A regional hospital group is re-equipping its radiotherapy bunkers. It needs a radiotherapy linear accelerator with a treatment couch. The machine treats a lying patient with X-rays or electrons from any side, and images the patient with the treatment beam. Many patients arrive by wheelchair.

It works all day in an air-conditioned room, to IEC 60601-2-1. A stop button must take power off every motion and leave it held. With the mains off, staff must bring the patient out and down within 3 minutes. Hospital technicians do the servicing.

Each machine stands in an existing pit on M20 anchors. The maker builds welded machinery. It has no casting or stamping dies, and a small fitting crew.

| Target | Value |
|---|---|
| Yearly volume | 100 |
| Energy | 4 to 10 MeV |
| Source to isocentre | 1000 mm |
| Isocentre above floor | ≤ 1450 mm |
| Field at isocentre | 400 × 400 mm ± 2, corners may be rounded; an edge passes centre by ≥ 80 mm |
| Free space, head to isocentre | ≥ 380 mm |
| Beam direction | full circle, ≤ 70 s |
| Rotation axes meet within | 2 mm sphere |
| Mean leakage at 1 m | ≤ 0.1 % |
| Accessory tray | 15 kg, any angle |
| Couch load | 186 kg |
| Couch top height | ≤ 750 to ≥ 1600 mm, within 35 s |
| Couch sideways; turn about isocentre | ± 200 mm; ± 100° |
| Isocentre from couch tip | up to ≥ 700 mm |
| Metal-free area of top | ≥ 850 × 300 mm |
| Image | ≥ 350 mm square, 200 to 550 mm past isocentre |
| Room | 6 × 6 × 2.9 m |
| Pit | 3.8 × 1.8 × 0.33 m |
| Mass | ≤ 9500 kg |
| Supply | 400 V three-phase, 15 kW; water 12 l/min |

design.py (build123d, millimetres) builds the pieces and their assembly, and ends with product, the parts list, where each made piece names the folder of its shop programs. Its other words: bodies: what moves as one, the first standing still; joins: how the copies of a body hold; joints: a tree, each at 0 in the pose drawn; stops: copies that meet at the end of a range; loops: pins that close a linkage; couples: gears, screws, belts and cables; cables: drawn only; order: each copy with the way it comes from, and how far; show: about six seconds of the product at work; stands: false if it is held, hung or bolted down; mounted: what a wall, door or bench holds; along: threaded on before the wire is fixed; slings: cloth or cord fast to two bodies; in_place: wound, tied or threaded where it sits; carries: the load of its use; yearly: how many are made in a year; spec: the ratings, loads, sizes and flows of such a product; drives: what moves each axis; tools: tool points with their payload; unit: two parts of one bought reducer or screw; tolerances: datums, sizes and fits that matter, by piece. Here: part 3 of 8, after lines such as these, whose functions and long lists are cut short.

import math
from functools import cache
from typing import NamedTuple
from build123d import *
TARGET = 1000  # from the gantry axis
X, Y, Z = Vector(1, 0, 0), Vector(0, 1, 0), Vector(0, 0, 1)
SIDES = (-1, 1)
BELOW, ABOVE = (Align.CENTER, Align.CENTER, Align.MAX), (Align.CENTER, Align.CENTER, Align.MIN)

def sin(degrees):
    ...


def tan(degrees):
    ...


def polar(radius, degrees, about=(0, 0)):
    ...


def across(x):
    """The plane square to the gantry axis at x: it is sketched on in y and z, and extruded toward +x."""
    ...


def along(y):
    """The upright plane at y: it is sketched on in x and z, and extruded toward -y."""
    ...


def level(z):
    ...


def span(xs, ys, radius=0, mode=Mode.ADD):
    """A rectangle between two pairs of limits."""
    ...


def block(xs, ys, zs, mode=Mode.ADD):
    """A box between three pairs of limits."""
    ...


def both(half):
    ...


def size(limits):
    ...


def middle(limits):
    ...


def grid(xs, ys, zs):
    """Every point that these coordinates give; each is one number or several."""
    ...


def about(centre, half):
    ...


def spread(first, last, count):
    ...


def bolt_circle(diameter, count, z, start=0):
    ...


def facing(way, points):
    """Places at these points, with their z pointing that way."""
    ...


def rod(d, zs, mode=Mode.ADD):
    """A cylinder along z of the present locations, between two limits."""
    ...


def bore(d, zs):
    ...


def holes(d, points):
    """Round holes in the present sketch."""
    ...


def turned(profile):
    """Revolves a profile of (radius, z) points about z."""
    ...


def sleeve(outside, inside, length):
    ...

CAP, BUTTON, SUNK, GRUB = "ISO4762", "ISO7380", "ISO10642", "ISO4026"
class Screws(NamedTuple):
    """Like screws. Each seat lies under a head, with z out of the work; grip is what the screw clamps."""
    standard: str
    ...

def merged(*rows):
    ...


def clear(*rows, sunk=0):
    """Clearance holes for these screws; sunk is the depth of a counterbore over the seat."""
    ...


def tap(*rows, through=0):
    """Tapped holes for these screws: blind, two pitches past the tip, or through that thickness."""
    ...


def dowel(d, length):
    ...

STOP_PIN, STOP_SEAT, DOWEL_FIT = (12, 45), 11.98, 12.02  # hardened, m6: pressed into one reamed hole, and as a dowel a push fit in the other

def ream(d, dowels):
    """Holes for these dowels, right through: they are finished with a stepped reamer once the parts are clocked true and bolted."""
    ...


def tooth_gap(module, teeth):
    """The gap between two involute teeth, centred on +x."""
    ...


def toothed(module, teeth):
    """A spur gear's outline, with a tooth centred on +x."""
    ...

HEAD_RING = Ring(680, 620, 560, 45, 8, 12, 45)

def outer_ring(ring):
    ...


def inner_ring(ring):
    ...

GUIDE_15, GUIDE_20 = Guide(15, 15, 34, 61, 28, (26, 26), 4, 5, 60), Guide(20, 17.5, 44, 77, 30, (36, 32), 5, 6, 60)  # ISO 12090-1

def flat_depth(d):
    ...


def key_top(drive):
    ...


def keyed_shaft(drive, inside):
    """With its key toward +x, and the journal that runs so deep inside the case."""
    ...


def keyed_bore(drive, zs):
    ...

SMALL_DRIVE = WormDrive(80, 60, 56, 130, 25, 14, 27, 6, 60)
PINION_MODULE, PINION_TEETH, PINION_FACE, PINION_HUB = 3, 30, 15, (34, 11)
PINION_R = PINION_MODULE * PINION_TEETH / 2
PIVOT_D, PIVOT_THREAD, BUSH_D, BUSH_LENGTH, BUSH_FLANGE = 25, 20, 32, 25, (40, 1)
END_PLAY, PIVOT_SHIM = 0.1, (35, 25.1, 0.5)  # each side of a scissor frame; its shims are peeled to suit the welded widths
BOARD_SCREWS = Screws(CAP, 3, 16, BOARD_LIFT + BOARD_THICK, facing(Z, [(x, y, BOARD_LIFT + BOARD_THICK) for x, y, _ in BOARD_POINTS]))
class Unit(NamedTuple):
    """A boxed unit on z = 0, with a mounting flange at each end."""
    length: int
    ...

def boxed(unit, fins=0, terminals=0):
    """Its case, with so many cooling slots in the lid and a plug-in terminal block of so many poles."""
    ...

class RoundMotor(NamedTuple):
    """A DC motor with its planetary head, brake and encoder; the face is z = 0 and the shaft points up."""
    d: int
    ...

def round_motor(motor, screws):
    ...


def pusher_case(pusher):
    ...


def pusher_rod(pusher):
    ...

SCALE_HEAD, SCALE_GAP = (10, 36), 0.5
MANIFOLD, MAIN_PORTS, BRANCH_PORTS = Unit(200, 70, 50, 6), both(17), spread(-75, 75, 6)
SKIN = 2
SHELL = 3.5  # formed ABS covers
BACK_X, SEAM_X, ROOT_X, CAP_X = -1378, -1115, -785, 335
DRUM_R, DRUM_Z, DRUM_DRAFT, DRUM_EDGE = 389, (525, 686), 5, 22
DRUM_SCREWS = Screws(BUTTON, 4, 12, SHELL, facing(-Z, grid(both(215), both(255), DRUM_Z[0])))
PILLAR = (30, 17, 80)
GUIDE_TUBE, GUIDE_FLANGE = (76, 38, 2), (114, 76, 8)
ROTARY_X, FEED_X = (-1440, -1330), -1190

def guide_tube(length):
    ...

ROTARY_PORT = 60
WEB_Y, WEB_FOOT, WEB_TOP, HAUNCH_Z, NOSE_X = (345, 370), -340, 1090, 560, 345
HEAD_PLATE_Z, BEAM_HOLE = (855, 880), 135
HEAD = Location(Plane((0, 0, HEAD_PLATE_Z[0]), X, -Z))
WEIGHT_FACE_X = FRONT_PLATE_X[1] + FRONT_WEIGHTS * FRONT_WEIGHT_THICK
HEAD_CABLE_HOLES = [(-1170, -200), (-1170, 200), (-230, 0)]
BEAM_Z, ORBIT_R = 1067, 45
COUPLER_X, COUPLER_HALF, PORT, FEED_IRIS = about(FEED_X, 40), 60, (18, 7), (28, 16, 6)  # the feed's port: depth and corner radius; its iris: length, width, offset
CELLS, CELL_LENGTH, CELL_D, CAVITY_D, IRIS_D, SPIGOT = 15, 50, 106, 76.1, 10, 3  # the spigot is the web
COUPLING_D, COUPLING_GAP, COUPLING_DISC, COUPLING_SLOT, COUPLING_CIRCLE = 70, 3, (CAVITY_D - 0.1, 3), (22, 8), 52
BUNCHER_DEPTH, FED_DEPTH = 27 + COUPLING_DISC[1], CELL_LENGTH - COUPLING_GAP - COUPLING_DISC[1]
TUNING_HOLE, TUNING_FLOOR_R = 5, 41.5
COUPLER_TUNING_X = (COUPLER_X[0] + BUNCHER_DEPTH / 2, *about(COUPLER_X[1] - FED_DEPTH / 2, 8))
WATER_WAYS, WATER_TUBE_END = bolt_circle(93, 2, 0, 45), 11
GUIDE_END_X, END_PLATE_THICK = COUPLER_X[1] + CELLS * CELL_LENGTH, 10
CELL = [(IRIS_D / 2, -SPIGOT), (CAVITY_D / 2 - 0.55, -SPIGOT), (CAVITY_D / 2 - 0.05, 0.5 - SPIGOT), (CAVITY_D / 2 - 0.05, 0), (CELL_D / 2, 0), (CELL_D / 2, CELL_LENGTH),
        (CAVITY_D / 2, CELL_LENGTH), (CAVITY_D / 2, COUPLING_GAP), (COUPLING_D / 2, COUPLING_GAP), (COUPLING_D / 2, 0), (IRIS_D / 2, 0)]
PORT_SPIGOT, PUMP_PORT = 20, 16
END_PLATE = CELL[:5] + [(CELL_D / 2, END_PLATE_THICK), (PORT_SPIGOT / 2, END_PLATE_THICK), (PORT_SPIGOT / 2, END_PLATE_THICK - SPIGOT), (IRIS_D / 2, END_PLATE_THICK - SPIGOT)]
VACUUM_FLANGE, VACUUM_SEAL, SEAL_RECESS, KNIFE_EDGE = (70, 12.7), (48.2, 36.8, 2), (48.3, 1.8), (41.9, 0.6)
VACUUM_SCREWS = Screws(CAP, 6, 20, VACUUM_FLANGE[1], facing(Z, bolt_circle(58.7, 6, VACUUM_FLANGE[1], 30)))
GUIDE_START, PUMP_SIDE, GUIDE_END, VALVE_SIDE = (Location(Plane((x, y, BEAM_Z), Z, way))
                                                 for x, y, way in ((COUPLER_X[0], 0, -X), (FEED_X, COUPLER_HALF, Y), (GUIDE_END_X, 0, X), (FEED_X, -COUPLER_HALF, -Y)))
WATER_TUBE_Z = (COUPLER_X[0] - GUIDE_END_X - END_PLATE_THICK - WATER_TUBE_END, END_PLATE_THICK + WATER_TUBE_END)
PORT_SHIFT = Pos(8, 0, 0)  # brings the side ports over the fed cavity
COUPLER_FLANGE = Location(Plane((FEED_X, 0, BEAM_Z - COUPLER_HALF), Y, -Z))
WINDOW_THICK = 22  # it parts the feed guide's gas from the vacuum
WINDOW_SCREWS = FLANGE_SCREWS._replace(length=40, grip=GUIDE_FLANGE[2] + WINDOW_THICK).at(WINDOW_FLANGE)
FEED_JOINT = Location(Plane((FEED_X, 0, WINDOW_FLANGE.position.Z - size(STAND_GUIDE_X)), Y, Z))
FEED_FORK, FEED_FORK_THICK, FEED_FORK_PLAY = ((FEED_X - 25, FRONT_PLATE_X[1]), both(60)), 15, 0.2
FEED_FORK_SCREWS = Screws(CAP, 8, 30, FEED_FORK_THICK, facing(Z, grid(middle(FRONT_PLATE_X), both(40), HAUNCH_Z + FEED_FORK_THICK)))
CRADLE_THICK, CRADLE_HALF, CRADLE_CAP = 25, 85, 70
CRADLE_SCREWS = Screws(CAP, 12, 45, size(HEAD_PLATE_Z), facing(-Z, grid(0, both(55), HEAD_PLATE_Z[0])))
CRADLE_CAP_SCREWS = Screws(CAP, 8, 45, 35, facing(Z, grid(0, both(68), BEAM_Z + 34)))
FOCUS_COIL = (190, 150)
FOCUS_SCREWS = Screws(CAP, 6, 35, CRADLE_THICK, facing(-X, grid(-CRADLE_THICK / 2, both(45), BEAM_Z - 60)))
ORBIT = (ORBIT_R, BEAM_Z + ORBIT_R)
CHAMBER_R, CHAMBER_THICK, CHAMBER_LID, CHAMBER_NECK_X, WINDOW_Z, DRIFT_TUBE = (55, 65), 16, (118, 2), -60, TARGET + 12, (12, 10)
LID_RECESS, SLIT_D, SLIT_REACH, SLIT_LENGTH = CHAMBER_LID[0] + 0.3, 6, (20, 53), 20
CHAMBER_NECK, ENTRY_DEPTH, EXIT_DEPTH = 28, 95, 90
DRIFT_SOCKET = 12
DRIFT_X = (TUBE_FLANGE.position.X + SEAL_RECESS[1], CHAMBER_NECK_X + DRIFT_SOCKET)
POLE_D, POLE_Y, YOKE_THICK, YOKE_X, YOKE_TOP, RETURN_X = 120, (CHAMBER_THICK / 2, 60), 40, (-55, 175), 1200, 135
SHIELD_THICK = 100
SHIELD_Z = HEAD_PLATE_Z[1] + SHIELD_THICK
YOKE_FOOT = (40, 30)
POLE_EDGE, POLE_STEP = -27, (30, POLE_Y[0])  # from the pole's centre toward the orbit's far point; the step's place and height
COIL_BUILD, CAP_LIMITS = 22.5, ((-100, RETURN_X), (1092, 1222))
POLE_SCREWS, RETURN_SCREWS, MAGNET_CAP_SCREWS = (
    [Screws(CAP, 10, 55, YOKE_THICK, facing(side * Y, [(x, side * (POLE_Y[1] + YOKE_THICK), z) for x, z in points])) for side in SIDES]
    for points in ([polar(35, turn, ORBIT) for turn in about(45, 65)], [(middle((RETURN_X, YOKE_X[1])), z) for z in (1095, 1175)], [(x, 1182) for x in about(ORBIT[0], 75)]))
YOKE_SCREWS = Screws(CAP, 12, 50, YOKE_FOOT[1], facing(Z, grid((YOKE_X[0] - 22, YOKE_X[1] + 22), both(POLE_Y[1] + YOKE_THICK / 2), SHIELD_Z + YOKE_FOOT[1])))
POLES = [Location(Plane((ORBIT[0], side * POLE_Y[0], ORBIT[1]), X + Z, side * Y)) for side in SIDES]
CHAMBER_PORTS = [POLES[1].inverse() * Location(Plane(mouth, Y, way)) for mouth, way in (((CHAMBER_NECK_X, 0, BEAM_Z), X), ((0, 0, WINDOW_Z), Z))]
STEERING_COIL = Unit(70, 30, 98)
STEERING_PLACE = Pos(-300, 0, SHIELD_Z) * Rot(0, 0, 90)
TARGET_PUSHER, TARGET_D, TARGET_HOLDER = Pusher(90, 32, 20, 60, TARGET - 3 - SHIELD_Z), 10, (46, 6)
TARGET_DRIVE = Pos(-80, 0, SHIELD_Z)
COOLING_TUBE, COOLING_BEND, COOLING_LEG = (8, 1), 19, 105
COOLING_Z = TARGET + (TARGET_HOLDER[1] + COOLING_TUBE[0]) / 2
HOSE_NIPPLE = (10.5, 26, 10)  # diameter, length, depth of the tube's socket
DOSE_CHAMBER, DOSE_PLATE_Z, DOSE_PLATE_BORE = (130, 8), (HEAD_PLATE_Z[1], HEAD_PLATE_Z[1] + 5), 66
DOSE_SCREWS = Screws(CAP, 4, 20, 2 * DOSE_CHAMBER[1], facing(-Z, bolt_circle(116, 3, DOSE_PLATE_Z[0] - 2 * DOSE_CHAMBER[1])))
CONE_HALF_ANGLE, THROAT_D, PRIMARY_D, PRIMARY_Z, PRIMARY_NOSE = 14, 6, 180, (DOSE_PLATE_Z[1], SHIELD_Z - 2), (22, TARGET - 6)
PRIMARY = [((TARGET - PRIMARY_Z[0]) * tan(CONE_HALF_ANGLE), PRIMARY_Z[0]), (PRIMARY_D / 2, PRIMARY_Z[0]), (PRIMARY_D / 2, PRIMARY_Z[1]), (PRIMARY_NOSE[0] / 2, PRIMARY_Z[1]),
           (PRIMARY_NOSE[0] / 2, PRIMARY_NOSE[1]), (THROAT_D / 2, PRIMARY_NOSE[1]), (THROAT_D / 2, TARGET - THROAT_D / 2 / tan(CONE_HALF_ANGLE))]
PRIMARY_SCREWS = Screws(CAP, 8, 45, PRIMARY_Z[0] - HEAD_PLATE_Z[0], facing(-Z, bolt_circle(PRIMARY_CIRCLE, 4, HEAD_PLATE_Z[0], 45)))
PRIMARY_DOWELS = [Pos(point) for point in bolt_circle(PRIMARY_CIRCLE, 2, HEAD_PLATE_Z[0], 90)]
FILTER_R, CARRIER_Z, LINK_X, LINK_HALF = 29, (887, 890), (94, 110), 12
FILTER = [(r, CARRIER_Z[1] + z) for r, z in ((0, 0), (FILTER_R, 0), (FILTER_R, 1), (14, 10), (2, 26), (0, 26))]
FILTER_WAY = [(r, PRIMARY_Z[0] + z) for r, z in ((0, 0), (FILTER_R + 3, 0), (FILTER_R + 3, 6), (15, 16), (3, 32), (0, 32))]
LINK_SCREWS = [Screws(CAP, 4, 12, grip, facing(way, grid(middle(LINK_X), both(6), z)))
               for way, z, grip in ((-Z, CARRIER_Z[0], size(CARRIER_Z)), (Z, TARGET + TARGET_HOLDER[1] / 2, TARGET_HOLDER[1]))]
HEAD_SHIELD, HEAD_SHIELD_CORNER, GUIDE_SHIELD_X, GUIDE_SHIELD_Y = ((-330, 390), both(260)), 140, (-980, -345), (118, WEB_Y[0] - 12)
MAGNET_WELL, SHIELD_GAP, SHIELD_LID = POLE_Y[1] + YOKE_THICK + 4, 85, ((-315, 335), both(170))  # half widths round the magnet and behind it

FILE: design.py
SHIELD_LID_BOLTS, PLUG_BOLTS = (Screws(CAP, 16, 120, SHIELD_THICK, facing(Z, grid(xs, both(y), SHIELD_Z + 2 * SHIELD_THICK))) for xs, y in (((-200, 260), 135), (-200, 50)))
# A plug closes the gap toward the gun. Hoses and leads pass under it, and what shines through their tunnel ends in the guide's shields and in a block under the guide.
PLUG_X, PLUG_TUNNEL = (-280, -120), (both(70), (0, SHIELD_Z + 38))
TUNNEL_SHIELD, TUNNEL_SHIELD_PLACE = (both(92), (HEAD_PLATE_Z[1], BEAM_Z - CELL_D / 2 - 4)), Pos(-705, 0, 0)
HEAD_SHIELD_BOLTS = Screws(CAP, 16, 220, 2 * SHIELD_THICK, facing(Z, grid(both(150), both(190), SHIELD_Z + SHIELD_THICK)))
GUIDE_SHIELD_BOLTS = HEAD_SHIELD_BOLTS._replace(seats=facing(Z, grid((GUIDE_SHIELD_X[0] + 90, GUIDE_SHIELD_X[1] - 90), 0, SHIELD_Z + SHIELD_THICK)))
GUIDE_SHIELDS = [Pos(0, y, z) for z in (0, SHIELD_THICK) for y in both(middle(GUIDE_SHIELD_Y))]
GANTRY_MANIFOLD = Pos(-660, 175, SHIELD_Z + SHIELD_THICK)


def make_gantry_feed_guide():
    return guide_tube(FEED_JOINT.position.Z - ROTARY_PORT)


def make_feed_guide_fork():
    """Takes the rigid guide's weight, and by that guide turns the rotary joint's rotor, so that the flexible guide bears neither. The guide is free to grow in it."""
    with BuildPart() as fork:
        with BuildSketch(level(HAUNCH_Z)) as outline:
            span(*FEED_FORK)
            span((BACK_X, FEED_X + GUIDE_TUBE[1] / 2 + 6), both(GUIDE_TUBE[0] / 2 + FEED_FORK_PLAY), 4, Mode.SUBTRACT)
            chamfer(outline.vertices().group_by(Axis.X)[0], 3)
        extrude(amount=FEED_FORK_THICK)
        clear(FEED_FORK_SCREWS)
    return fork.part


def make_microwave_window():
    """A ceramic pane in a flanged frame."""
    with BuildPart() as window:
        with BuildSketch():
            RectangleRounded(*GUIDE_FLANGE[:2], 6)
        extrude(amount=WINDOW_THICK)
        with BuildSketch(Plane.XY, level(WINDOW_THICK / 2 + 1.5)):
            Rectangle(*[side - 2 * GUIDE_TUBE[2] for side in GUIDE_TUBE[:2]])
        extrude(amount=WINDOW_THICK / 2 - 1.5, mode=Mode.SUBTRACT)
        clear(WINDOW_SCREWS.at(COUPLER_FLANGE.inverse()))
    return window.part


def coupling_slots(turn=0):
    """Two kidney slots, on the x axis when not turned."""
    half = math.degrees((COUPLING_SLOT[0] - COUPLING_SLOT[1]) / COUPLING_CIRCLE)
    with BuildSketch() as slots:
        for way in (turn, turn + 180):
            SlotArc(Edge.make_three_point_arc(*[polar(COUPLING_CIRCLE / 2, way + a) for a in (-half, 0, half)]), COUPLING_SLOT[1])
    return slots.sketch


def water_ways(zs):
    with Locations(*WATER_WAYS):
        bore(COOLING_TUBE[0] + 0.1, zs)


def tuning_holes(mouths, depth):
    """Each mouth's z points into the wall."""
    with Locations(*mouths):
        bore(TUNING_HOLE, (0, depth))
        with Locations((0, 0, depth)):
            Cone(TUNING_HOLE / 2, 0, TUNING_HOLE / 2 / tan(59), align=ABOVE, mode=Mode.SUBTRACT)


def make_coupler():
    """The buncher and the fed cavity, with ports for the feed guide, the ion pump and the pump-out valve."""
    with BuildPart() as coupler:
        block(COUPLER_X, both(COUPLER_HALF), about(BEAM_Z, COUPLER_HALF))
        with Locations(GUIDE_START):
            bore(CAVITY_D, (-BUNCHER_DEPTH, 0))
            bore(COUPLING_D, (-BUNCHER_DEPTH - COUPLING_GAP, 0))
            bore(CAVITY_D, (-size(COUPLER_X), FED_DEPTH - size(COUPLER_X)))
            bore(IRIS_D, (-size(COUPLER_X), 0))
        extrude(GUIDE_START * coupling_slots(90), size(COUPLER_X), dir=X, mode=Mode.SUBTRACT)
        with Locations(GUIDE_END):
            water_ways(WATER_TUBE_Z)
        tuning_holes(facing(-Z, grid(COUPLER_TUNING_X, 0, BEAM_Z + COUPLER_HALF)), COUPLER_HALF - TUNING_FLOOR_R)
        with Locations(PORT_SHIFT * PUMP_SIDE, PORT_SHIFT * VALVE_SIDE):
            bore(PORT_SPIGOT, (-COUPLER_HALF / 2, 0))
        with BuildSketch(Plane(COUPLER_FLANGE)):
            RectangleRounded(*[side - 2 * GUIDE_TUBE[2] for side in GUIDE_TUBE[:2]], PORT[1])
        extrude(amount=-PORT[0], mode=Mode.SUBTRACT)
        with BuildSketch(Plane(COUPLER_FLANGE)), Locations((0, FEED_IRIS[2])):
            SlotOverall(*FEED_IRIS[:2])
        extrude(amount=-COUPLER_HALF / 2, mode=Mode.SUBTRACT)
        tap(WINDOW_SCREWS)
    return coupler.part


@cache
def make_guide_cell():
    with BuildPart() as cell:
        turned(CELL)
        extrude(coupling_slots(), SPIGOT, dir=-Z, mode=Mode.SUBTRACT)
        water_ways((0, CELL_LENGTH))
        for side in SIDES:
            tuning_holes(facing(-side * X, [(side * CELL_D / 2, 0, CELL_LENGTH / 2)]), CELL_D / 2 - TUNING_FLOOR_R)
    return cell.part


@cache
def make_coupling_disc():
    with BuildPart() as disc:
        add(sleeve(COUPLING_DISC[0], IRIS_D, COUPLING_DISC[1]))
        extrude(coupling_slots(), COUPLING_DISC[1], dir=Z, mode=Mode.SUBTRACT)
    return disc.part


@cache
def make_guide_water_tube():
    with BuildPart() as tube:
        rod(COOLING_TUBE[0], WATER_TUBE_Z)
        bore(COOLING_TUBE[0] - 2 * COOLING_TUBE[1], WATER_TUBE_Z)
    return tube.part


@cache
def make_guide_end_plate():
    with BuildPart() as plate:
        turned(END_PLATE)
        water_ways((0, END_PLATE_THICK))
    return plate.part


def knife_edge(side):
    """Its section from the inside outward, on that side of the joint's plane z = 0."""
    return [(KNIFE_EDGE[0] / 2 - 0.4, side * SEAL_RECESS[1]), (KNIFE_EDGE[0] / 2, side * KNIFE_EDGE[1]), (SEAL_RECESS[0] / 2, side * SEAL_RECESS[1])]


def flange_profile(inside, side=1):
    outside, back = VACUUM_FLANGE[0] / 2, side * VACUUM_FLANGE[1]
    return [(inside / 2, side * SEAL_RECESS[1]), *knife_edge(side), (SEAL_RECESS[0] / 2, 0), (outside, 0), (outside, back), (inside / 2, back)]


def vacuum_flange(inside=PUMP_PORT):
    turned(flange_profile(inside))
    clear(VACUUM_SCREWS)


@cache
def make_port_flange():
    back = -VACUUM_FLANGE[1]
    with BuildPart() as flange:
        turned([*flange_profile(PUMP_PORT, -1)[:-1], (PORT_SPIGOT / 2 - 0.03, back), (PORT_SPIGOT / 2 - 0.03, back - SPIGOT + 0.5), (PUMP_PORT / 2, back - SPIGOT + 0.5)])
        tap(VACUUM_SCREWS)
    return flange.part


def make_pump_out_valve():
    """The guide is roughed and baked through its side port; then it is shut and capped, and the ion pump takes over."""
    with BuildPart() as valve:
        vacuum_flange()
        rod(38, (VACUUM_FLANGE[1], 70))
        with BuildSketch(level(70)):
            RegularPolygon(8.5, 6, major_radius=False)
        extrude(amount=12)
        with Locations(*facing(X, [(0, 0, 52)])):
            rod(19, (0, 40))
            rod(34, (40, 55))
    return valve.part


@cache
def make_vacuum_seal():
    """As the knife edges leave it."""
    with BuildPart() as seal:
        rod(VACUUM_SEAL[0], both(VACUUM_SEAL[2] / 2))
        bore(VACUUM_SEAL[1], both(VACUUM_SEAL[2] / 2))
        with BuildSketch(Plane.XZ):
            for side in SIDES:
                Polygon(*knife_edge(side)[::side], align=None)
        revolve(axis=Axis.Z, mode=Mode.SUBTRACT)
    return seal.part


def make_electron_gun():
    with BuildPart() as gun:
        vacuum_flange()
        rod(38, (VACUUM_FLANGE[1], 66))
        for z in range(22, 62, 12):
            rod(46, (z, z + 5))
        rod(12, (66, 78))
    return gun.part


def make_ion_pump():
    with BuildPart() as pump:
        vacuum_flange()
        rod(26, (VACUUM_FLANGE[1], 50))
        block(both(55), both(14), (45, 160))
        rod(18, (160, 185))
    return pump.part


@cache
def make_cradle():
    with BuildPart() as cradle:
        with BuildSketch(across(-CRADLE_THICK / 2)):
            span(both(CRADLE_HALF), (HEAD_PLATE_Z[1], BEAM_Z - 1))
            holes(CELL_D, [(0, BEAM_Z)])
        extrude(amount=CRADLE_THICK)
        clear(FOCUS_SCREWS)
        tap(CRADLE_SCREWS, CRADLE_CAP_SCREWS)
    return cradle.part


@cache
def make_cradle_cap():
    with BuildPart() as cap:
        with BuildSketch(across(-CRADLE_THICK / 2)):
            with Locations((0, BEAM_Z)):
                Circle(CRADLE_CAP - 3)
            span(both(CRADLE_HALF), (BEAM_Z - CRADLE_CAP, CRADLE_CAP_SCREWS.seats[0].position.Z))
            span(both(CRADLE_HALF), (0, BEAM_Z + 1), mode=Mode.SUBTRACT)
            holes(CELL_D, [(0, BEAM_Z)])
        extrude(amount=CRADLE_THICK)
        clear(CRADLE_CAP_SCREWS)
    return cap.part


@cache
def make_focus_coil():
    """Wound on a water jacket of its own."""
    with BuildPart() as coil:
        with Locations(*facing(X, [(CRADLE_THICK / 2, 0, BEAM_Z)])):
            rod(FOCUS_COIL[0], (0, FOCUS_COIL[1]))
            bore(CELL_D + 0.2, (0, FOCUS_COIL[1]))
        tap(FOCUS_SCREWS)
    return coil.part


def make_tube_flange():
    with BuildPart() as flange:
        vacuum_flange(DRIFT_TUBE[0] + 0.1)
    return flange.part


def make_drift_tube():
    return sleeve(*DRIFT_TUBE, size(DRIFT_X))


def make_orbit_chamber():
    """Drawn from the far pole's face: a ring with a neck for the beam's way in and one for its way out."""
    with BuildPart() as chamber:
        rod(2 * CHAMBER_R[1], (-CHAMBER_THICK, 0))
        for port, reach in zip(CHAMBER_PORTS, (ORBIT[0] - CHAMBER_NECK_X, ORBIT[1] - WINDOW_Z)):
            with Locations(port):
                Box(CHAMBER_THICK, CHAMBER_NECK, reach, align=ABOVE)
        bore(2 * CHAMBER_R[0], (-CHAMBER_THICK, 0))
        for face in (-CHAMBER_THICK, 0):
            bore(LID_RECESS, about(face, CHAMBER_LID[1]))
        for port, depth in zip(CHAMBER_PORTS, (ENTRY_DEPTH, EXIT_DEPTH)):
            with Locations(port):
                bore(IRIS_D, (0, depth))
        with Locations(CHAMBER_PORTS[0] * Pos(0, 0, DRIFT_SOCKET)):
            socket_d = DRIFT_TUBE[0] + 0.1
            bore(socket_d, (-DRIFT_SOCKET, 0))
            Cone(socket_d / 2, 0, 0.3 * socket_d, align=ABOVE, mode=Mode.SUBTRACT)
    return chamber.part


@cache
def make_chamber_lid():
    with BuildPart() as lid:
        rod(CHAMBER_LID[0], (-CHAMBER_LID[1], 0))
    return lid.part


def make_energy_slit():
    """Stops the electrons that miss its hole; their heat goes through the lids into the poles and their water-cooled coils."""
    with BuildPart() as slit:
        block(SLIT_REACH, both(SLIT_LENGTH / 2), (CHAMBER_LID[1] - CHAMBER_THICK, -CHAMBER_LID[1]))
        with Locations(*facing(Y, [(ORBIT_R, 0, -CHAMBER_THICK / 2)])):
            bore(SLIT_D, both(SLIT_LENGTH / 2))
    return slit.part


def make_beam_window():
    with BuildPart() as window:
        rod(CHAMBER_THICK - 1, (WINDOW_Z - 3, WINDOW_Z))
        bore(IRIS_D, (WINDOW_Z - 2.5, WINDOW_Z))
    return window.part


def pole_outline(grown=0):
    """A circle with a straight edge toward -x."""
    with BuildSketch() as outline:
        Circle(POLE_D / 2)
        span((POLE_EDGE, POLE_D), both(POLE_D), mode=Mode.INTERSECT)
        if grown:
            offset(amount=grown)
    return outline.sketch


@cache
def make_magnet_pole():
    with BuildPart() as pole:
        extrude(pole_outline(), size(POLE_Y), dir=Z)
        block((-POLE_D, POLE_STEP[0]), both(POLE_D), (0, POLE_STEP[1]), Mode.SUBTRACT)
        tap(POLE_SCREWS[1].at(POLES[1].inverse()))
    return pole.part


@cache
def make_magnet_coil():
    with BuildPart() as coil:
        with BuildSketch(level(POLE_STEP[1])):
            add(pole_outline(COIL_BUILD))
            add(pole_outline(0.1), mode=Mode.SUBTRACT)
        extrude(amount=size(POLE_Y) - POLE_STEP[1], dir=Z)
    return coil.part


@cache
def make_magnet_yoke():
    """The far one."""
    with BuildPart() as yoke:
        with BuildSketch(along(POLE_Y[1] + YOKE_THICK)):
            span(YOKE_X, (SHIELD_Z, YOKE_TOP))
            span((YOKE_X[0] - YOKE_FOOT[0], YOKE_X[1] + YOKE_FOOT[0]), (SHIELD_Z, SHIELD_Z + YOKE_FOOT[1]))
        extrude(amount=YOKE_THICK)
        clear(POLE_SCREWS[1], RETURN_SCREWS[1], MAGNET_CAP_SCREWS[1], YOKE_SCREWS)
    return yoke.part


def make_magnet_return():
    with BuildPart() as back:
        block((RETURN_X, YOKE_X[1]), both(POLE_Y[1]), about(ORBIT[1], YOKE_TOP - ORBIT[1]))
        tap(*RETURN_SCREWS)
    return back.part


def make_magnet_cap():
    """Shields the gap between the yokes, where the hood leaves no room for steel."""
    radius = POLE_D / 2 + COIL_BUILD + 2
    with BuildPart() as cap:
        with BuildSketch(Plane.XZ):
            span(*CAP_LIMITS)
            holes(2 * radius, [ORBIT])
            span((ORBIT[0] - radius, RETURN_X), (0, ORBIT[1]), mode=Mode.SUBTRACT)
            span((ORBIT[0], RETURN_X), (0, ORBIT[1] + radius / 2), mode=Mode.SUBTRACT)
        extrude(amount=POLE_Y[1], both=True)
        tap(*MAGNET_CAP_SCREWS)
    return cap.part


def make_steering_coil():
    with BuildPart() as coil:
        add(boxed(STEERING_COIL))
        block(both(DRIFT_TUBE[0] / 2 + 2), both(20), (BEAM_Z - SHIELD_Z - 10, 200), Mode.SUBTRACT)
    return coil.part


def make_target_actuator():
    return pusher_case(TARGET_PUSHER)


def make_target_actuator_rod():
    return pusher_rod(TARGET_PUSHER)


def make_target_holder():
    """Carries the X-ray target, and a stroke behind it the scattering foil for electrons."""
    with BuildPart() as holder:
        with BuildSketch(level(TARGET - TARGET_HOLDER[1] / 2)):
            span((TARGET_DRIVE.position.X - 8, LINK_X[1]), both(TARGET_HOLDER[0] / 2), 3)
            holes(TARGET_D + 0.1, [(0, 0), (-TARGET_PUSHER.stroke, 0)])
        extrude(amount=TARGET_HOLDER[1])
        clear(TARGET_PUSHER.head_screws.at(TARGET_DRIVE), LINK_SCREWS[1])
    return holder.part


def make_cooling_tube():
    """A hairpin round the target."""
    near, far = ((0, y) for y in both(COOLING_BEND))
    with BuildPart() as tube:
        with BuildLine(level(COOLING_Z)):
            Line((-COOLING_LEG, near[1]), near)
            ThreePointArc(near, (COOLING_BEND, 0), far)
            Line(far, (-COOLING_LEG, far[1]))
        with BuildSketch(across(-COOLING_LEG)), Locations((near[1], COOLING_Z)):
            Circle(COOLING_TUBE[0] / 2)
            Circle(COOLING_TUBE[0] / 2 - COOLING_TUBE[1], mode=Mode.SUBTRACT)
        sweep()
    return tube.part


@cache
def make_hose_nipple():
    with BuildPart() as nipple:
        add(sleeve(HOSE_NIPPLE[0], COOLING_TUBE[0] - 2 * COOLING_TUBE[1], HOSE_NIPPLE[1]))
        bore(COOLING_TUBE[0] + 0.1, (0, HOSE_NIPPLE[2]))
    return nipple.part


def make_target():
    with BuildPart() as target:
        rod(TARGET_D, about(TARGET, TARGET_HOLDER[1] / 2))
    return target.part


def make_scattering_foil():
    with BuildPart() as foil:
        add(make_target())
        bore(TARGET_D - 2, (0, TARGET + 2.5))
    return foil.part


def make_primary_collimator():
    """The filter slides out through a groove in its foot."""
    with BuildPart() as cone:
        turned(PRIMARY)
        with BuildSketch(Plane.YZ) as half:
            Polygon(*FILTER_WAY, align=None)
        revolve(half.sketch, Axis.Z, 180, mode=Mode.SUBTRACT)
        with BuildSketch(Plane.YZ) as groove:
            Polygon(*FILTER_WAY, align=None)
            mirror(about=Plane.YZ)
        extrude(groove.sketch, PRIMARY_D, dir=X, mode=Mode.SUBTRACT)
        tap(PRIMARY_SCREWS)
        with Locations(*PRIMARY_DOWELS):
            bore(DOWEL_FIT, (0, STOP_PIN[1] + 2))
    return cone.part


def make_flattening_filter():
    with BuildPart() as cone:
        turned(FILTER)
    return cone.part


def make_filter_carrier():
    with BuildPart() as carrier:
        with BuildSketch(level(CARRIER_Z[0])):
            Circle(FILTER_R + 2)
            span((0, LINK_X[1]), both(LINK_HALF), 2)
        extrude(amount=size(CARRIER_Z))
        clear(LINK_SCREWS[0])
    return carrier.part


def make_filter_link():
    with BuildPart() as link:
        block(LINK_X, both(LINK_HALF), (CARRIER_Z[1], TARGET - TARGET_HOLDER[1] / 2))
        tap(*LINK_SCREWS)
    return link.part


def make_dose_chamber_plate():
    with BuildPart() as plate:
        rod(PRIMARY_D, DOSE_PLATE_Z)
        bore(DOSE_PLATE_BORE, DOSE_PLATE_Z)
        clear(PRIMARY_SCREWS)
        ream(DOWEL_FIT, PRIMARY_DOWELS)
        tap(DOSE_SCREWS, through=size(DOSE_PLATE_Z))
    return plate.part


@cache
def make_dose_chamber():
    top = DOSE_PLATE_Z[0]
    with BuildPart() as chamber:
        rod(DOSE_CHAMBER[0], (top - DOSE_CHAMBER[1], top))
        bore(95, (top - DOSE_CHAMBER[1], top - DOSE_CHAMBER[1] + 2))
        clear(DOSE_SCREWS)
    return chamber.part


def make_lower_head_shield():
    with BuildPart() as shield:
        with BuildSketch(level(HEAD_PLATE_Z[1])):
            span(*HEAD_SHIELD, HEAD_SHIELD_CORNER)
            holes(PRIMARY_D + 4, [(0, 0)])
            span((0, LINK_X[1] + TARGET_PUSHER.stroke + 8), both(LINK_HALF + 18), 10, Mode.SUBTRACT)
        extrude(amount=SHIELD_THICK)
        with Locations(HEAD_CABLE_HOLES[-1]):
            bore(25, (HEAD_PLATE_Z[1], SHIELD_Z))
        clear(HEAD_SHIELD_BOLTS)
        tap(YOKE_SCREWS, STEERING_COIL.screws.at(STEERING_PLACE), TARGET_PUSHER.foot_screws.at(TARGET_DRIVE))
    return shield.part


def make_upper_head_shield():
    with BuildPart() as shield:
        with BuildSketch(level(SHIELD_Z)):
            span(*HEAD_SHIELD, HEAD_SHIELD_CORNER)
            span((YOKE_X[0] - YOKE_FOOT[0] - 5, YOKE_X[1] + YOKE_FOOT[0] + 5), both(MAGNET_WELL), 5, Mode.SUBTRACT)
            span((-500, 0), both(SHIELD_GAP), mode=Mode.SUBTRACT)
        extrude(amount=SHIELD_THICK)
        clear(HEAD_SHIELD_BOLTS)
        tap(SHIELD_LID_BOLTS)
    return shield.part


def make_shield_plug():
    with BuildPart() as plug:
        with BuildSketch(across(PLUG_X[0])):
            span(both(SHIELD_GAP - 2), (SHIELD_Z, SHIELD_Z + SHIELD_THICK))
            span(*PLUG_TUNNEL, 4, Mode.SUBTRACT)
            with Locations((0, BEAM_Z + 20)):
                SlotCenterToCenter(40, DRIFT_TUBE[0] + 4, 90, mode=Mode.SUBTRACT)
        extrude(amount=size(PLUG_X))
        tap(PLUG_BOLTS)
    return plug.part


def make_tunnel_shield():
    with BuildPart() as shield:
        block(both(SHIELD_THICK / 2), *TUNNEL_SHIELD)
        tap(CRADLE_SCREWS)
    return shield.part


def make_shield_lid():
    with BuildPart() as lid:
        with BuildSketch(level(SHIELD_Z + SHIELD_THICK)):
            span(*SHIELD_LID, 20)
            span((YOKE_X[0] - 4, YOKE_X[1] + 4), both(MAGNET_WELL + POLE_SCREWS[0].d), 5, Mode.SUBTRACT)
            span((CAP_LIMITS[0][0] - 4, 0), both(POLE_Y[1] + 4), 5, Mode.SUBTRACT)
        extrude(amount=SHIELD_THICK)
        clear(SHIELD_LID_BOLTS, PLUG_BOLTS)
    return lid.part


@cache
def make_guide_shield():
    with BuildPart() as shield:
        with BuildSketch(level(HEAD_PLATE_Z[1])):
            span(GUIDE_SHIELD_X, both(size(GUIDE_SHIELD_Y) / 2), 20)
        extrude(amount=SHIELD_THICK)
        clear(GUIDE_SHIELD_BOLTS)
        tap(MANIFOLD.screws.at(GUIDE_SHIELDS[-1].inverse() * GANTRY_MANIFOLD))
    return shield.part


# ---------------------------------------------------------------- collimator; inside the drum

DECK_Z = (HEAD_PLATE_Z[0] - HEAD_RING.height - 15, HEAD_PLATE_Z[0] - HEAD_RING.height)

DECK_CABLE_HOLE = (190, -140)
COLLIMATOR_TURN = 135
HEAD_STOPS = [polar(188, k * (COLLIMATOR_TURN + 6)) for k in (0, -1, 1)]  # one pin in the head plate, two in the deck
GEAR_TEETH, GEAR_Z = 232, (DECK_Z[0] - PINION_FACE, DECK_Z[0])
DECK_BOLTS = HEAD_RING.inner_bolts(size(DECK_Z) + size(GEAR_Z), 45).at(HEAD)
DECK_DOWELS = HEAD_RING.inner_dowels(HEAD, DECK_BOLTS.grip)
HEAD_MOTOR = Pos(-PINION_MODULE * GEAR_TEETH / 2 - PINION_R, 0, HEAD_PLATE_Z[0] - SMALL_DRIVE.depth) * Rot(180, 0, 90)
HEAD_MOTOR_SCREWS = SMALL_DRIVE.screws(size(HEAD_PLATE_Z), 35, back=True)
HEAD_PINION = HEAD_MOTOR * Pos(0, 0, 1)
# The supply cable's folded loop rolls in a closed ring duct over the jaws' tails: its floor and inner wall turn with the deck, the head plate is its roof and carries its outer wall.
DUCT_R, DUCT_Z, DUCT_FLOOR, DUCT_WALL, FENCE = (202, 266), (837, 849), 3, 4, (12, 15)
DUCT_OUTLET, DUCT_SPACER = (40, polar(229, -39)), (8, 4.3, DUCT_Z[0] - DECK_Z[1])
DUCT_SCREWS = Screws(SUNK, 4, 40, DUCT_FLOOR + DUCT_SPACER[2], facing(Z, bolt_circle(500, 4, DUCT_Z[0] + DUCT_FLOOR, 38)))
FENCE_SCREWS = Screws(SUNK, 4, 25, FENCE[1], facing(-Z, bolt_circle(2 * DUCT_R[1] + FENCE[0], 4, HEAD_PLATE_Z[0] - FENCE[1], 30)))
JAW_OPEN, JAW_TRAVEL, JAW_ANGLE = 11.3, 17, 20.5  # a field of 400, and 100 past its centre
JAW_MODULE, JAW_PINION_TEETH, JAW_TEETH_FROM, JAW_TEETH_TO, CHEEK, TRACK_THICK = 2.5, 18, 17, 39.5, 6, 15
# Two greased bronze pads in each cheek carry the jaw along its axis, inside the track's slot, and keep the scale outside the slot clear of the track.
THRUST_PAD, THRUST_STEM, THRUST_INSET, THRUST_AT, THRUST_PLAY = (10, 2.5), (5.96, 5), 15, (4, 16.5), 0.2
JAW_PLAY = THRUST_PAD[1] + THRUST_PLAY
JAW_SCALE, JAW_SCALE_OUT, JAW_SCALE_ARC = (10, 1.4), 18, (1, JAW_ANGLE)  # width and thickness; from the followers' circle
FOLLOWER, FOLLOWER_AT = (16, 12), (9, 18)
STUD_FIT, STUD_PLAIN = 6.02, 8  # KR16: the stud's first half is plain, and sits in a reamed hole
JAW_PINION_FACE, JAW_PINION_HUB = 5.5, (26, 14.5)
JAW_PINION_Z = TRACK_THICK + JAW_PLAY + (CHEEK - JAW_PINION_FACE) / 2
JAW_MOTOR = RoundMotor(42, 85, 12, 38, 4, 32)
JAW_MOTOR_SCREWS = JAW_MOTOR.screws(TRACK_THICK, 20)._replace(standard=SUNK)
JAW_PINION_GRUB = Screws(GRUB, 5, 6, -1, facing(X, [(key_top(JAW_MOTOR) + 6, 0, JAW_PINION_FACE + JAW_PINION_HUB[1] / 2)]))
TRACK_TOP, TRACK_FOOT = TARGET - DECK_Z[0], 385  # below the target
TRACK_CLAMP_HOLES = [(250, y, 0) for y in both(175)]  # hold the outer track on the mill
FLOOR_Z = (TARGET - TRACK_FOOT - 15, TARGET - TRACK_FOOT)


class Jaw(NamedTuple):
    """A pair of jaws that run on arcs about the target. Each is drawn about the target, with its face along +x and its axis along z."""
    radii: tuple
    half: int
    track_r: int
    turn: int

    @property
    def teeth(self):
        return round(2 * self.radii[1] / JAW_MODULE)

    @property
    def track_z(self):
        return (self.half + CHEEK + JAW_PLAY, self.half + CHEEK + JAW_PLAY + TRACK_THICK)

    @property
    def tracks(self):
        return [Pos(0, 0, TARGET) * Rot(0, 0, self.turn + turn) * Location(Plane((0, 0, 0), -Z, -Y)) for turn in (0, 180)]

    @property
    def places(self):
        return [track * Rot(0, 0, JAW_OPEN) for track in self.tracks]

    @property
    def motor(self):
        """On its track, facing a tooth of the open jaw."""
        pitch = 360 / self.teeth
        return Rot(0, 0, JAW_OPEN + pitch * round(20 / pitch)) * Pos(self.radii[1] + JAW_MODULE * JAW_PINION_TEETH / 2, 0, self.track_z[1]) * Rot(180, 0, 0)

    @property
    def shaft(self):
        return self.motor * Rot(0, 0, 180 / JAW_PINION_TEETH)

    @property
    def pinion(self):
        return self.shaft * Pos(0, 0, JAW_PINION_Z)

    @property
    def followers(self):
        return Screws(CAP, 6, 16, CHEEK, [seat for side in SIDES for seat in facing(side * Z, [(*polar(self.track_r, a), side * (self.half + CHEEK)) for a in FOLLOWER_AT])])

    @property
    def threads(self):
        return self.followers._replace(grip=STUD_PLAIN).threads()

    @property
    def scale_head(self):
        """On the track, facing the scale on the cheek of the other track's jaw."""
        return Pos(*polar(self.track_r + JAW_SCALE_OUT, -13.5), self.half + CHEEK + JAW_SCALE[1] + SCALE_GAP)

    @property
    def pads(self):
        return [seat for side in SIDES for seat in facing(side * Z, [(*polar(self.track_r - THRUST_INSET, a), side * (self.half + CHEEK)) for a in THRUST_AT])]

    def edge_screws(self, x, ys):
        """Through the deck above the track, or through the floor below it."""
        way = -1 if x == TRACK_TOP else 1
        return Screws(SUNK, 6, 30, 15, facing(way * X, grid(x + 15 * way, ys, middle(self.track_z))))


INNER_JAW, OUTER_JAW = Jaw((214, 285), 75, 255, 0), Jaw((300, 375), 100, 335, 90)
JAWS = (INNER_JAW, OUTER_JAW)
INNER_TRACK_SCREWS = INNER_JAW.edge_screws(TRACK_TOP, (-170, -40, 40, 170))
OUTER_TRACK_SCREWS, FLOOR_SCREWS = OUTER_JAW.edge_screws(TRACK_TOP, (-215, -125, 125, 215)), OUTER_JAW.edge_screws(TRACK_FOOT, (-215, -100, 100, 215))
TRACK_SCREWS = merged(INNER_TRACK_SCREWS.at(*INNER_JAW.tracks), OUTER_TRACK_SCREWS.at(*OUTER_JAW.tracks))
FIELD_LIGHT, RANGE_FINDER = Unit(36, 44, 36), Unit(50, 36, 45)
MIRROR_DEPTH, MIRROR_HALF, LAMP_OFFSET = 165, 43, 15  # below the target; the filament lies as far from the axis, behind the middle of its house
FIELD_LIGHT_PLACE, RANGE_FINDER_PLACE, JAW_BOARD = Pos(0, MIRROR_DEPTH - LAMP_OFFSET, DECK_Z[1]), Pos(-145, 0, FLOOR_Z[1]) * Rot(0, 0, 90), Pos(180, 0, FLOOR_Z[1]) * Rot(0, 0, 90)
DRUM_POST = (16, FLOOR_Z[0] - DRUM_Z[0] - SHELL)
DRUM_POST_SCREWS = Screws(CAP, 5, 25, size(FLOOR_Z), facing(Z, [(seat.position.X, seat.position.Y, FLOOR_Z[1]) for seat in DRUM_SCREWS.seats]))
HOLDER, HOLDER_Z, HOLDER_TOP_THICK, HOLDER_RIM, HOLDER_SIDE = (167, 184), (430, 585), 10, 20, 12
HOLDER_SIDE_Z = (HOLDER_Z[0] + HOLDER_RIM, HOLDER_Z[1] - HOLDER_TOP_THICK)
HOLDER_BOLTS = Screws(CAP, 8, 35, FLOOR_Z[0] - HOLDER_SIDE_Z[1], facing(-Z, grid(both(135), both(135), HOLDER_SIDE_Z[1])))
HOLDER_TOP_SCREWS, HOLDER_RIM_SCREWS = (Screws(SUNK, 5, grip + 10, grip, facing(way, grid(HOLDER[0] - HOLDER_SIDE / 2, both(HOLDER[1] - 14), z)))
                                        for way, z, grip in ((Z, HOLDER_Z[1], HOLDER_TOP_THICK), (-Z, HOLDER_Z[0], HOLDER_RIM)))
HOLDER_SPACER = (20, 9, FLOOR_Z[0] - HOLDER_Z[1])
HOLDER_SIDES = [Rot(0, 0, turn) for turn in (0, 180)]
# A block tray, 6 thick, slides in between the rim and two rails as far as two stop screws, and a sprung pin drops in behind it.
TRAY_GROOVE, TRAY_RAIL, TRAY_ENDS, TRAY_PIN, LATCH_STROKE = 6.5, (20, 10), both(170), 5, 6
TRAY_RAIL_X, TRAY_RAIL_Z = (HOLDER[0] - HOLDER_SIDE - TRAY_RAIL[0], HOLDER[0] - HOLDER_SIDE), (HOLDER_SIDE_Z[0] + TRAY_GROOVE, HOLDER_SIDE_Z[0] + TRAY_GROOVE + TRAY_RAIL[1])
TRAY_RAIL_SCREWS = Screws(SUNK, 5, 25, HOLDER_SIDE, facing(X, grid(HOLDER[0], (-120, 0, 120), middle(TRAY_RAIL_Z))))
TRAY_STOPS = Screws(CAP, 10, 16, 0, facing(Z, grid(both(middle(TRAY_RAIL_X)), TRAY_ENDS[1], TRAY_RAIL_Z[1])))
TRAY_LATCH, LATCH_CABLE_HOLE = Pos(middle(TRAY_RAIL_X), TRAY_ENDS[0], TRAY_RAIL_Z[0]), (130, -100)


def sector(radii, angles):
    with BuildSketch() as piece:
        with BuildLine():
            for r in radii:
                ThreePointArc(*[polar(r, a) for a in spread(*angles, 3)])
            for a in angles:
                Line(*[polar(r, a) for r in radii])
        make_face()
    return piece.sketch


def make_head_outer_ring():
    return outer_ring(HEAD_RING)


def make_head_inner_ring():
    return inner_ring(HEAD_RING)


def make_ring_gear():
    with BuildPart() as gear:
        with BuildSketch(level(GEAR_Z[0])):
            add(toothed(PINION_MODULE, GEAR_TEETH))
            Circle(HEAD_RING.inside / 2, mode=Mode.SUBTRACT)
        extrude(amount=size(GEAR_Z))
        clear(DECK_BOLTS)
        ream(DOWEL_FIT, DECK_DOWELS)
    return gear.part


@cache
def make_collimator_stop():
    return dowel(*STOP_PIN)


def make_collimator_deck():
    with BuildPart() as deck:
        with BuildSketch(level(DECK_Z[0])):
            Circle(HEAD_RING.race / 2 - 2)
            span(both(230), both(INNER_JAW.track_z[0] + 0.8), 4, Mode.SUBTRACT)
            holes(30, [DECK_CABLE_HOLE])
            holes(STOP_SEAT, HEAD_STOPS[1:])
        extrude(amount=size(DECK_Z))
        clear(DECK_BOLTS, TRACK_SCREWS)
        ream(STOP_SEAT, DECK_DOWELS)
        tap(FIELD_LIGHT.screws.at(FIELD_LIGHT_PLACE), DUCT_SCREWS, through=size(DECK_Z))
    return deck.part


def make_cable_tray():
    with BuildPart() as tray:
        rod(2 * DUCT_R[1] - 4, (DUCT_Z[0], DUCT_Z[0] + DUCT_FLOOR))
        rod(2 * DUCT_R[0], DUCT_Z)
        bore(2 * (DUCT_R[0] - DUCT_WALL), DUCT_Z)
        with Locations(DUCT_OUTLET[1]):
            bore(DUCT_OUTLET[0], DUCT_Z)
        clear(DUCT_SCREWS)
    return tray.part


@cache
def make_cable_tray_spacer():
    return sleeve(*DUCT_SPACER)


def make_cable_fence():
    zs = (HEAD_PLATE_Z[0] - FENCE[1], HEAD_PLATE_Z[0])
    with BuildPart() as fence:
        rod(2 * (DUCT_R[1] + FENCE[0]), zs)
        bore(2 * DUCT_R[1], zs)
        clear(FENCE_SCREWS)
    return fence.part


def jaw_block(jaw):
    with BuildPart() as body:
        extrude(sector(jaw.radii, (0, JAW_ANGLE)), jaw.half, both=True)
        tap(jaw.followers)
        with Locations(*jaw.followers.seats):
            bore(STUD_FIT, (-STUD_PLAIN, 0))
    return body.part


@cache
def make_inner_jaw():
    return jaw_block(INNER_JAW)


@cache
def make_outer_jaw():
    return jaw_block(OUTER_JAW)


def cheek_blank(jaw):
    """Lies on the jaw's side, with a tail whose rim is toothed."""
    rim, pitch = jaw.radii[1], 360 / jaw.teeth
    with BuildSketch() as blank:
        add(sector((jaw.track_r - THRUST_INSET - THRUST_PAD[0], rim - 2 * JAW_MODULE), (1, JAW_ANGLE)))
        add(sector((rim - 20, rim + JAW_MODULE), [pitch * (round(a / pitch) + 0.5) for a in (JAW_TEETH_FROM, JAW_TEETH_TO)]))
    return blank.sketch


def jaw_cheek(jaw):
    pitch = 360 / jaw.teeth
    first, last = (round(a / pitch) for a in (JAW_TEETH_FROM, JAW_TEETH_TO))
    gap = tooth_gap(JAW_MODULE, jaw.teeth)
    with BuildPart() as cheek:
        with BuildSketch(level(jaw.half)):
            add(cheek_blank(jaw))
            with PolarLocations(0, last - first + 1, (first + 0.5) * pitch, (last - first) * pitch, endpoint=True):
                add(gap, mode=Mode.SUBTRACT)
        extrude(amount=CHEEK, dir=Z)
        with Locations(*jaw.followers.seats, *jaw.pads):
            bore(STUD_FIT, (-CHEEK, 0))
    return cheek.part


@cache
def make_inner_jaw_cheek():
    return jaw_cheek(INNER_JAW)


@cache
def make_outer_jaw_cheek():
    return jaw_cheek(OUTER_JAW)


def jaw_track(jaw, foot, half, *screws):
    """The ends of its two slots are the jaws' stops."""
    ends = (JAW_OPEN + FOLLOWER_AT[0] - JAW_TRAVEL, JAW_OPEN + FOLLOWER_AT[1])
    with BuildPart() as track:
        with BuildSketch(level(jaw.track_z[0])):
            span((TRACK_TOP, foot), both(half))
            for side in SIDES:
                SlotArc(Edge.make_three_point_arc(*[polar(jaw.track_r, side * a) for a in spread(*ends, 3)]), FOLLOWER[0] + 0.1, mode=Mode.SUBTRACT)
            holes(2 * key_top(JAW_MOTOR) + 2, [tuple(jaw.motor.position)])
            holes(SCALE_HEAD[0], [tuple(jaw.scale_head.position)])
            if jaw is OUTER_JAW:
                span((0, INNER_JAW.radii[1] + 3), both(INNER_JAW.track_z[1] + 4), 6, Mode.SUBTRACT)
                holes(6.6, TRACK_CLAMP_HOLES)
        extrude(amount=TRACK_THICK)
        clear(JAW_MOTOR_SCREWS.at(jaw.motor))
        tap(*screws)
    return track.part


@cache
def make_inner_jaw_track():
    return jaw_track(INNER_JAW, 278, 190, INNER_TRACK_SCREWS)


@cache
def make_outer_jaw_track():
    return jaw_track(OUTER_JAW, TRACK_FOOT, 235, OUTER_TRACK_SCREWS, FLOOR_SCREWS)


@cache
def make_cam_follower():
    with BuildPart() as follower:
        rod(6, (-16, 0))
        rod(11, (0, FOLLOWER[1]))
        rod(FOLLOWER[0], (0.6, FOLLOWER[1] - 0.6))
        with BuildSketch(level(FOLLOWER[1])):
            RegularPolygon(2, 6, major_radius=False)
        extrude(amount=-3, mode=Mode.SUBTRACT)
    return follower.part


THRUST_PAD_PROFILE = [(0, -THRUST_STEM[1]), (THRUST_STEM[0] / 2 - 0.5, -THRUST_STEM[1]), (THRUST_STEM[0] / 2, 0.5 - THRUST_STEM[1]), (THRUST_STEM[0] / 2, 0),
                      (THRUST_PAD[0] / 2, 0), (THRUST_PAD[0] / 2, THRUST_PAD[1]), (0, THRUST_PAD[1])]


@cache
def make_thrust_pad():
    with BuildPart() as pad:
        turned(THRUST_PAD_PROFILE)
    return pad.part


def jaw_scale(jaw):
    with BuildPart() as tape:
        with BuildSketch(level(-jaw.half - CHEEK)):
            add(sector(about(jaw.track_r + JAW_SCALE_OUT, JAW_SCALE[0] / 2), JAW_SCALE_ARC))
        extrude(amount=JAW_SCALE[1], dir=-Z)
    return tape.part


@cache
def make_inner_jaw_scale():
    return jaw_scale(INNER_JAW)


@cache
def make_outer_jaw_scale():
    return jaw_scale(OUTER_JAW)


@cache
def make_jaw_gearmotor():
    return round_motor(JAW_MOTOR, JAW_MOTOR_SCREWS)


@cache
def make_jaw_gearmotor_shaft():
    return keyed_shaft(JAW_MOTOR, 15)


@cache
def make_jaw_pinion():
    length = JAW_PINION_FACE + JAW_PINION_HUB[1]
    with BuildPart() as pinion:
        extrude(toothed(JAW_MODULE, JAW_PINION_TEETH), JAW_PINION_FACE, dir=Z)
        rod(JAW_PINION_HUB[0], (JAW_PINION_FACE, length))
        keyed_bore(JAW_MOTOR, (0, length))
        tap(JAW_PINION_GRUB, through=8)
    return pinion.part


def make_collimator_floor():
    with BuildPart() as floor:
        with BuildSketch(level(FLOOR_Z[0])):
            span(both(232), both(272), 15)
            span(both(95), both(95), 10, Mode.SUBTRACT)
            holes(16, [(RANGE_FINDER_PLACE.position.X + 10, 0)])
            holes(9, [LATCH_CABLE_HOLE])
        extrude(amount=size(FLOOR_Z))
        clear(FLOOR_SCREWS.at(*OUTER_JAW.tracks), DRUM_POST_SCREWS)
        tap(HOLDER_BOLTS, BOARD_SCREWS.at(JAW_BOARD), RANGE_FINDER.screws.at(RANGE_FINDER_PLACE), through=size(FLOOR_Z))
    return floor.part


def make_field_light():
    """The lamp's house, and on a fork the foil mirror, at 45 degrees and as long as the widest field needs."""
    axis, height, front = -FIELD_LIGHT_PLACE.position.Y, TARGET - MIRROR_DEPTH - DECK_Z[1], -FIELD_LIGHT.width / 2
    ends = [side * (MIRROR_DEPTH * sin(JAW_OPEN) / sin(45 + side * JAW_OPEN) + 0.5) for side in SIDES]
    with BuildPart() as light:
        add(boxed(FIELD_LIGHT))
        with BuildSketch(level(height - 3)):
            span(both(MIRROR_HALF + 4), (axis - 5, front + 1))
            span(both(MIRROR_HALF), (axis - 5, front - 6), mode=Mode.SUBTRACT)
        extrude(amount=6)
        with Locations(*facing(Y, [(0, 0, height)])):
            bore(18, (front - 6, LAMP_OFFSET))
        with Locations(Pos(0, axis, height) * Rot(45, 0, 0)):
            block(both(MIRROR_HALF), ends, (0, 0.8))
    return light.part


def make_range_finder():
    return boxed(RANGE_FINDER)


@cache
def make_drum_post():
    with BuildPart() as post:
        rod(DRUM_POST[0], (FLOOR_Z[0] - DRUM_POST[1], FLOOR_Z[0]))
        tap(*[row._replace(seats=row.seats[-1:]).at(Pos(-row.seats[-1].position.X, -row.seats[-1].position.Y, 0)) for row in (DRUM_SCREWS, DRUM_POST_SCREWS)])
    return post.part


@cache
def make_holder_spacer():
    return sleeve(*HOLDER_SPACER)


def make_holder_top():
    with BuildPart() as top:
        with BuildSketch(level(HOLDER_SIDE_Z[1])):
            span(*map(both, HOLDER), 2)
            span(both(140), both(112), 10, Mode.SUBTRACT)
        extrude(amount=HOLDER_TOP_THICK)
        clear(HOLDER_BOLTS, HOLDER_TOP_SCREWS.at(*HOLDER_SIDES))
    return top.part


@cache
def make_holder_side():
    low, high = HOLDER_SIDE_Z[0] + 24, HOLDER_SIDE_Z[1] - 14
    with BuildPart() as side:
        with BuildSketch(across(HOLDER[0] - HOLDER_SIDE)):
            span(both(HOLDER[1]), HOLDER_SIDE_Z)
            with BuildSketch(mode=Mode.SUBTRACT) as windows:
                Polygon((-125, low), (125, low), (0, high - 6), align=None)
                Polygon((35, high), (155, low + 18), (155, high), align=None)
                Polygon((-35, high), (-155, high), (-155, low + 18), align=None)
                fillet(windows.vertices(), 4)
        extrude(amount=HOLDER_SIDE)
        tap(HOLDER_TOP_SCREWS, HOLDER_RIM_SCREWS)
        clear(TRAY_RAIL_SCREWS)
    return side.part


def make_holder_rim():
    """A block tray slides in on it, between the sides."""
    with BuildPart() as rim:
        with BuildSketch(level(HOLDER_Z[0])):
            span(*map(both, HOLDER), 2)
            span(*[both(half - 34) for half in HOLDER], 8, Mode.SUBTRACT)
        extrude(amount=HOLDER_RIM)
        clear(HOLDER_RIM_SCREWS.at(*HOLDER_SIDES))
    return rim.part


@cache
def make_tray_rail():
    with BuildPart() as rail:
        with BuildSketch(level(TRAY_RAIL_Z[0])):
            span(TRAY_RAIL_X, both(HOLDER[1]))
            holes(TRAY_STOPS.d, grid(middle(TRAY_RAIL_X), TRAY_ENDS, 0))
        extrude(amount=size(TRAY_RAIL_Z))
        tap(TRAY_RAIL_SCREWS)
    return rail.part


def make_tray_latch():
    with BuildPart() as housing:
        rod(TRAY_STOPS.d, (0, TRAY_RAIL[1]))
        with BuildSketch(level(TRAY_RAIL[1])):
            RegularPolygon(7, 6, major_radius=False)
        extrude(amount=16)
        bore(TRAY_PIN + 0.06, (0, 26))
        bore(8.06, (11.95, 15.05 + LATCH_STROKE))
    return housing.part


def make_tray_latch_pin():
    with BuildPart() as pin:
        rod(TRAY_PIN, (-LATCH_STROKE, 27))
        chamfer(pin.edges().sort_by(Axis.Z)[0], 0.5)
        rod(8, (12, 15))
        turned([(0, 27), (5, 27), (5, 33), (8, 36), (8, 41), (0, 41)])
    return pin.part


# ---------------------------------------------------------------- imaging panel; behind its cover

PANEL_X, PANEL_HALF, PANEL_Z, PANEL_BORDER = (-800, -706), 337, (-1180, -410), (50, 6)
PANEL_BASE_X = (WEIGHT_FACE_X + PILLAR[2], WEIGHT_FACE_X + PILLAR[2] + 15)
TRAY_X, TRAY_HALF, TRAY_SLOT = (PANEL_BASE_X[1] + SKIN, PANEL_X[0] - 3), PANEL_HALF + 8, 27
PANEL_BOLTS = Screws(CAP, 16, 120, TRAY_X[0] - WEIGHT_FACE_X, facing(X, grid(TRAY_X[0], both(185), (-1080, -570))))
PANEL_TRAVEL, PANEL_TILT, PANEL_REACH = (-180, 270), 90, 290  # from 600 to 150 beyond the isocentre
HEIGHT_RAIL_LENGTH = 720
HEIGHT_RAILS = [Location(Plane((TRAY_X[0], y, -800), Z, X)) for y in both(135)]
HEIGHT_RAIL_SCREWS = GUIDE_20.top_screws((-330, -210, -30, 90, 210, 330), 25)
HEIGHT_BLOCKS = [rail * Pos(along_rail, 0, 0) for rail in HEIGHT_RAILS for along_rail in (-130, 40)]
SLEDGE_X = (TRAY_X[0] + GUIDE_20.block_top, TRAY_X[0] + GUIDE_20.block_top + 15)
SLEDGE_CABLE_HOLE = (-70, -620)
HEIGHT_BLOCK_SCREWS = GUIDE_20.block_screws(size(SLEDGE_X), 20)
AXIS_HEIGHT, SHAFT_D, BALL_SCREW_D, BALL_SCREW_LEAD = 25, 12, 16, 10
SCREW_X = PANEL_BASE_X[0] - AXIS_HEIGHT
NUT_Z, NUT_FLANGE, NUT_D, NUT_ARM_THICK = (-825, -780), (48, 10), 28, 20
NUT_SEAT_Z = NUT_Z[1] - NUT_FLANGE[1]
NUT_SCREWS = Screws(CAP, 5, 30, NUT_ARM_THICK, facing(-Z, [(SCREW_X + x, y, NUT_SEAT_Z - NUT_ARM_THICK) for x, y, _ in bolt_circle(39, 4, 0, 45)]))
NUT_ARM_SCREWS = Screws(CAP, 6, 25, size(SLEDGE_X), facing(X, grid(SLEDGE_X[1], both(13), NUT_SEAT_Z - NUT_ARM_THICK / 2)))
SCREW_Z, BEARING_BLOCK = (NUT_Z[0] + PANEL_TRAVEL[0], NUT_Z[1] + PANEL_TRAVEL[1]), (60, 43, 25)
BEARING_BLOCKS = [Location(Plane((SCREW_X, 0, z), X, way)) for z, way in zip(SCREW_Z, (-Z, Z))]
BEARING_BLOCK_SCREWS = Screws(CAP, 5, 55, BEARING_BLOCK[1], facing(-X, grid(AXIS_HEIGHT - BEARING_BLOCK[1], both(23), BEARING_BLOCK[2] / 2)))
PANEL_MOTOR, MOTOR_BRACKET = RoundMotor(42, 110, SHAFT_D, 44, 4, 32), (50, 48, 12)
PANEL_MOTOR_SCREWS = PANEL_MOTOR.screws(MOTOR_BRACKET[2], 20)
BELT_CENTRES, PULLEY_D, PULLEY_Z, BELT = 80, 37, (17, 25, 44), (15, 3.5)  # 24 teeth of 5M; hub and teeth, from the motor's face
PULLEY_GRUB = Screws(GRUB, 4, 8, -1, facing(X, [(flat_depth(SHAFT_D) + 8, 0, PULLEY_Z[0] + 4)]))
HEIGHT_SCREW = BEARING_BLOCKS[0] * Pos(0, 0, BEARING_BLOCK[2])
HEIGHT_MOTOR = HEIGHT_SCREW * Pos(0, -BELT_CENTRES, 0)
TILT_AT, EAR_Y, EAR_R, EAR_FOOT = (-765, -468), (140, 160), 46, (-680, -560)
TILT = Location(Plane((TILT_AT[0], 0, TILT_AT[1]), -X, Y))
TILT_TURN = math.degrees(math.acos((TILT_AT[0] - SLEDGE_X[1] - AXIS_HEIGHT) / BELT_CENTRES))
TILT_MOTOR = TILT * Pos(*polar(BELT_CENTRES, -TILT_TURN), 0)
REDUCER_D, REDUCER_BACK, OUTPUT_D = 90, 80, 56
# The screw and the reducer each have a brake and an encoder of their own, so that a broken belt drops nothing.
PANEL_BRAKE, BRAKE_HUB, BELT_TAKE_UP = (48, 30), (24, (4, 26)), 2
PANEL_BRAKES = [BEARING_BLOCKS[1] * Pos(0, 0, BEARING_BLOCK[2]), TILT * Pos(0, 0, REDUCER_BACK) * Rot(180, 0, 0)]
PANEL_BRAKE_SCREWS = Screws(CAP, 4, 35, PANEL_BRAKE[1], facing(Z, grid(0, both(19), PANEL_BRAKE[1])))
BLOCK_BRAKE_SCREWS, REDUCER_BRAKE_SCREWS = (PANEL_BRAKE_SCREWS.at(host.inverse() * brake) for host, brake in zip((BEARING_BLOCKS[1], TILT), PANEL_BRAKES))
PANEL_ARM_Y = (EAR_Y[1] + BUSH_FLANGE[1] + END_PLAY, EAR_Y[1] + BUSH_FLANGE[1] + END_PLAY + 20)
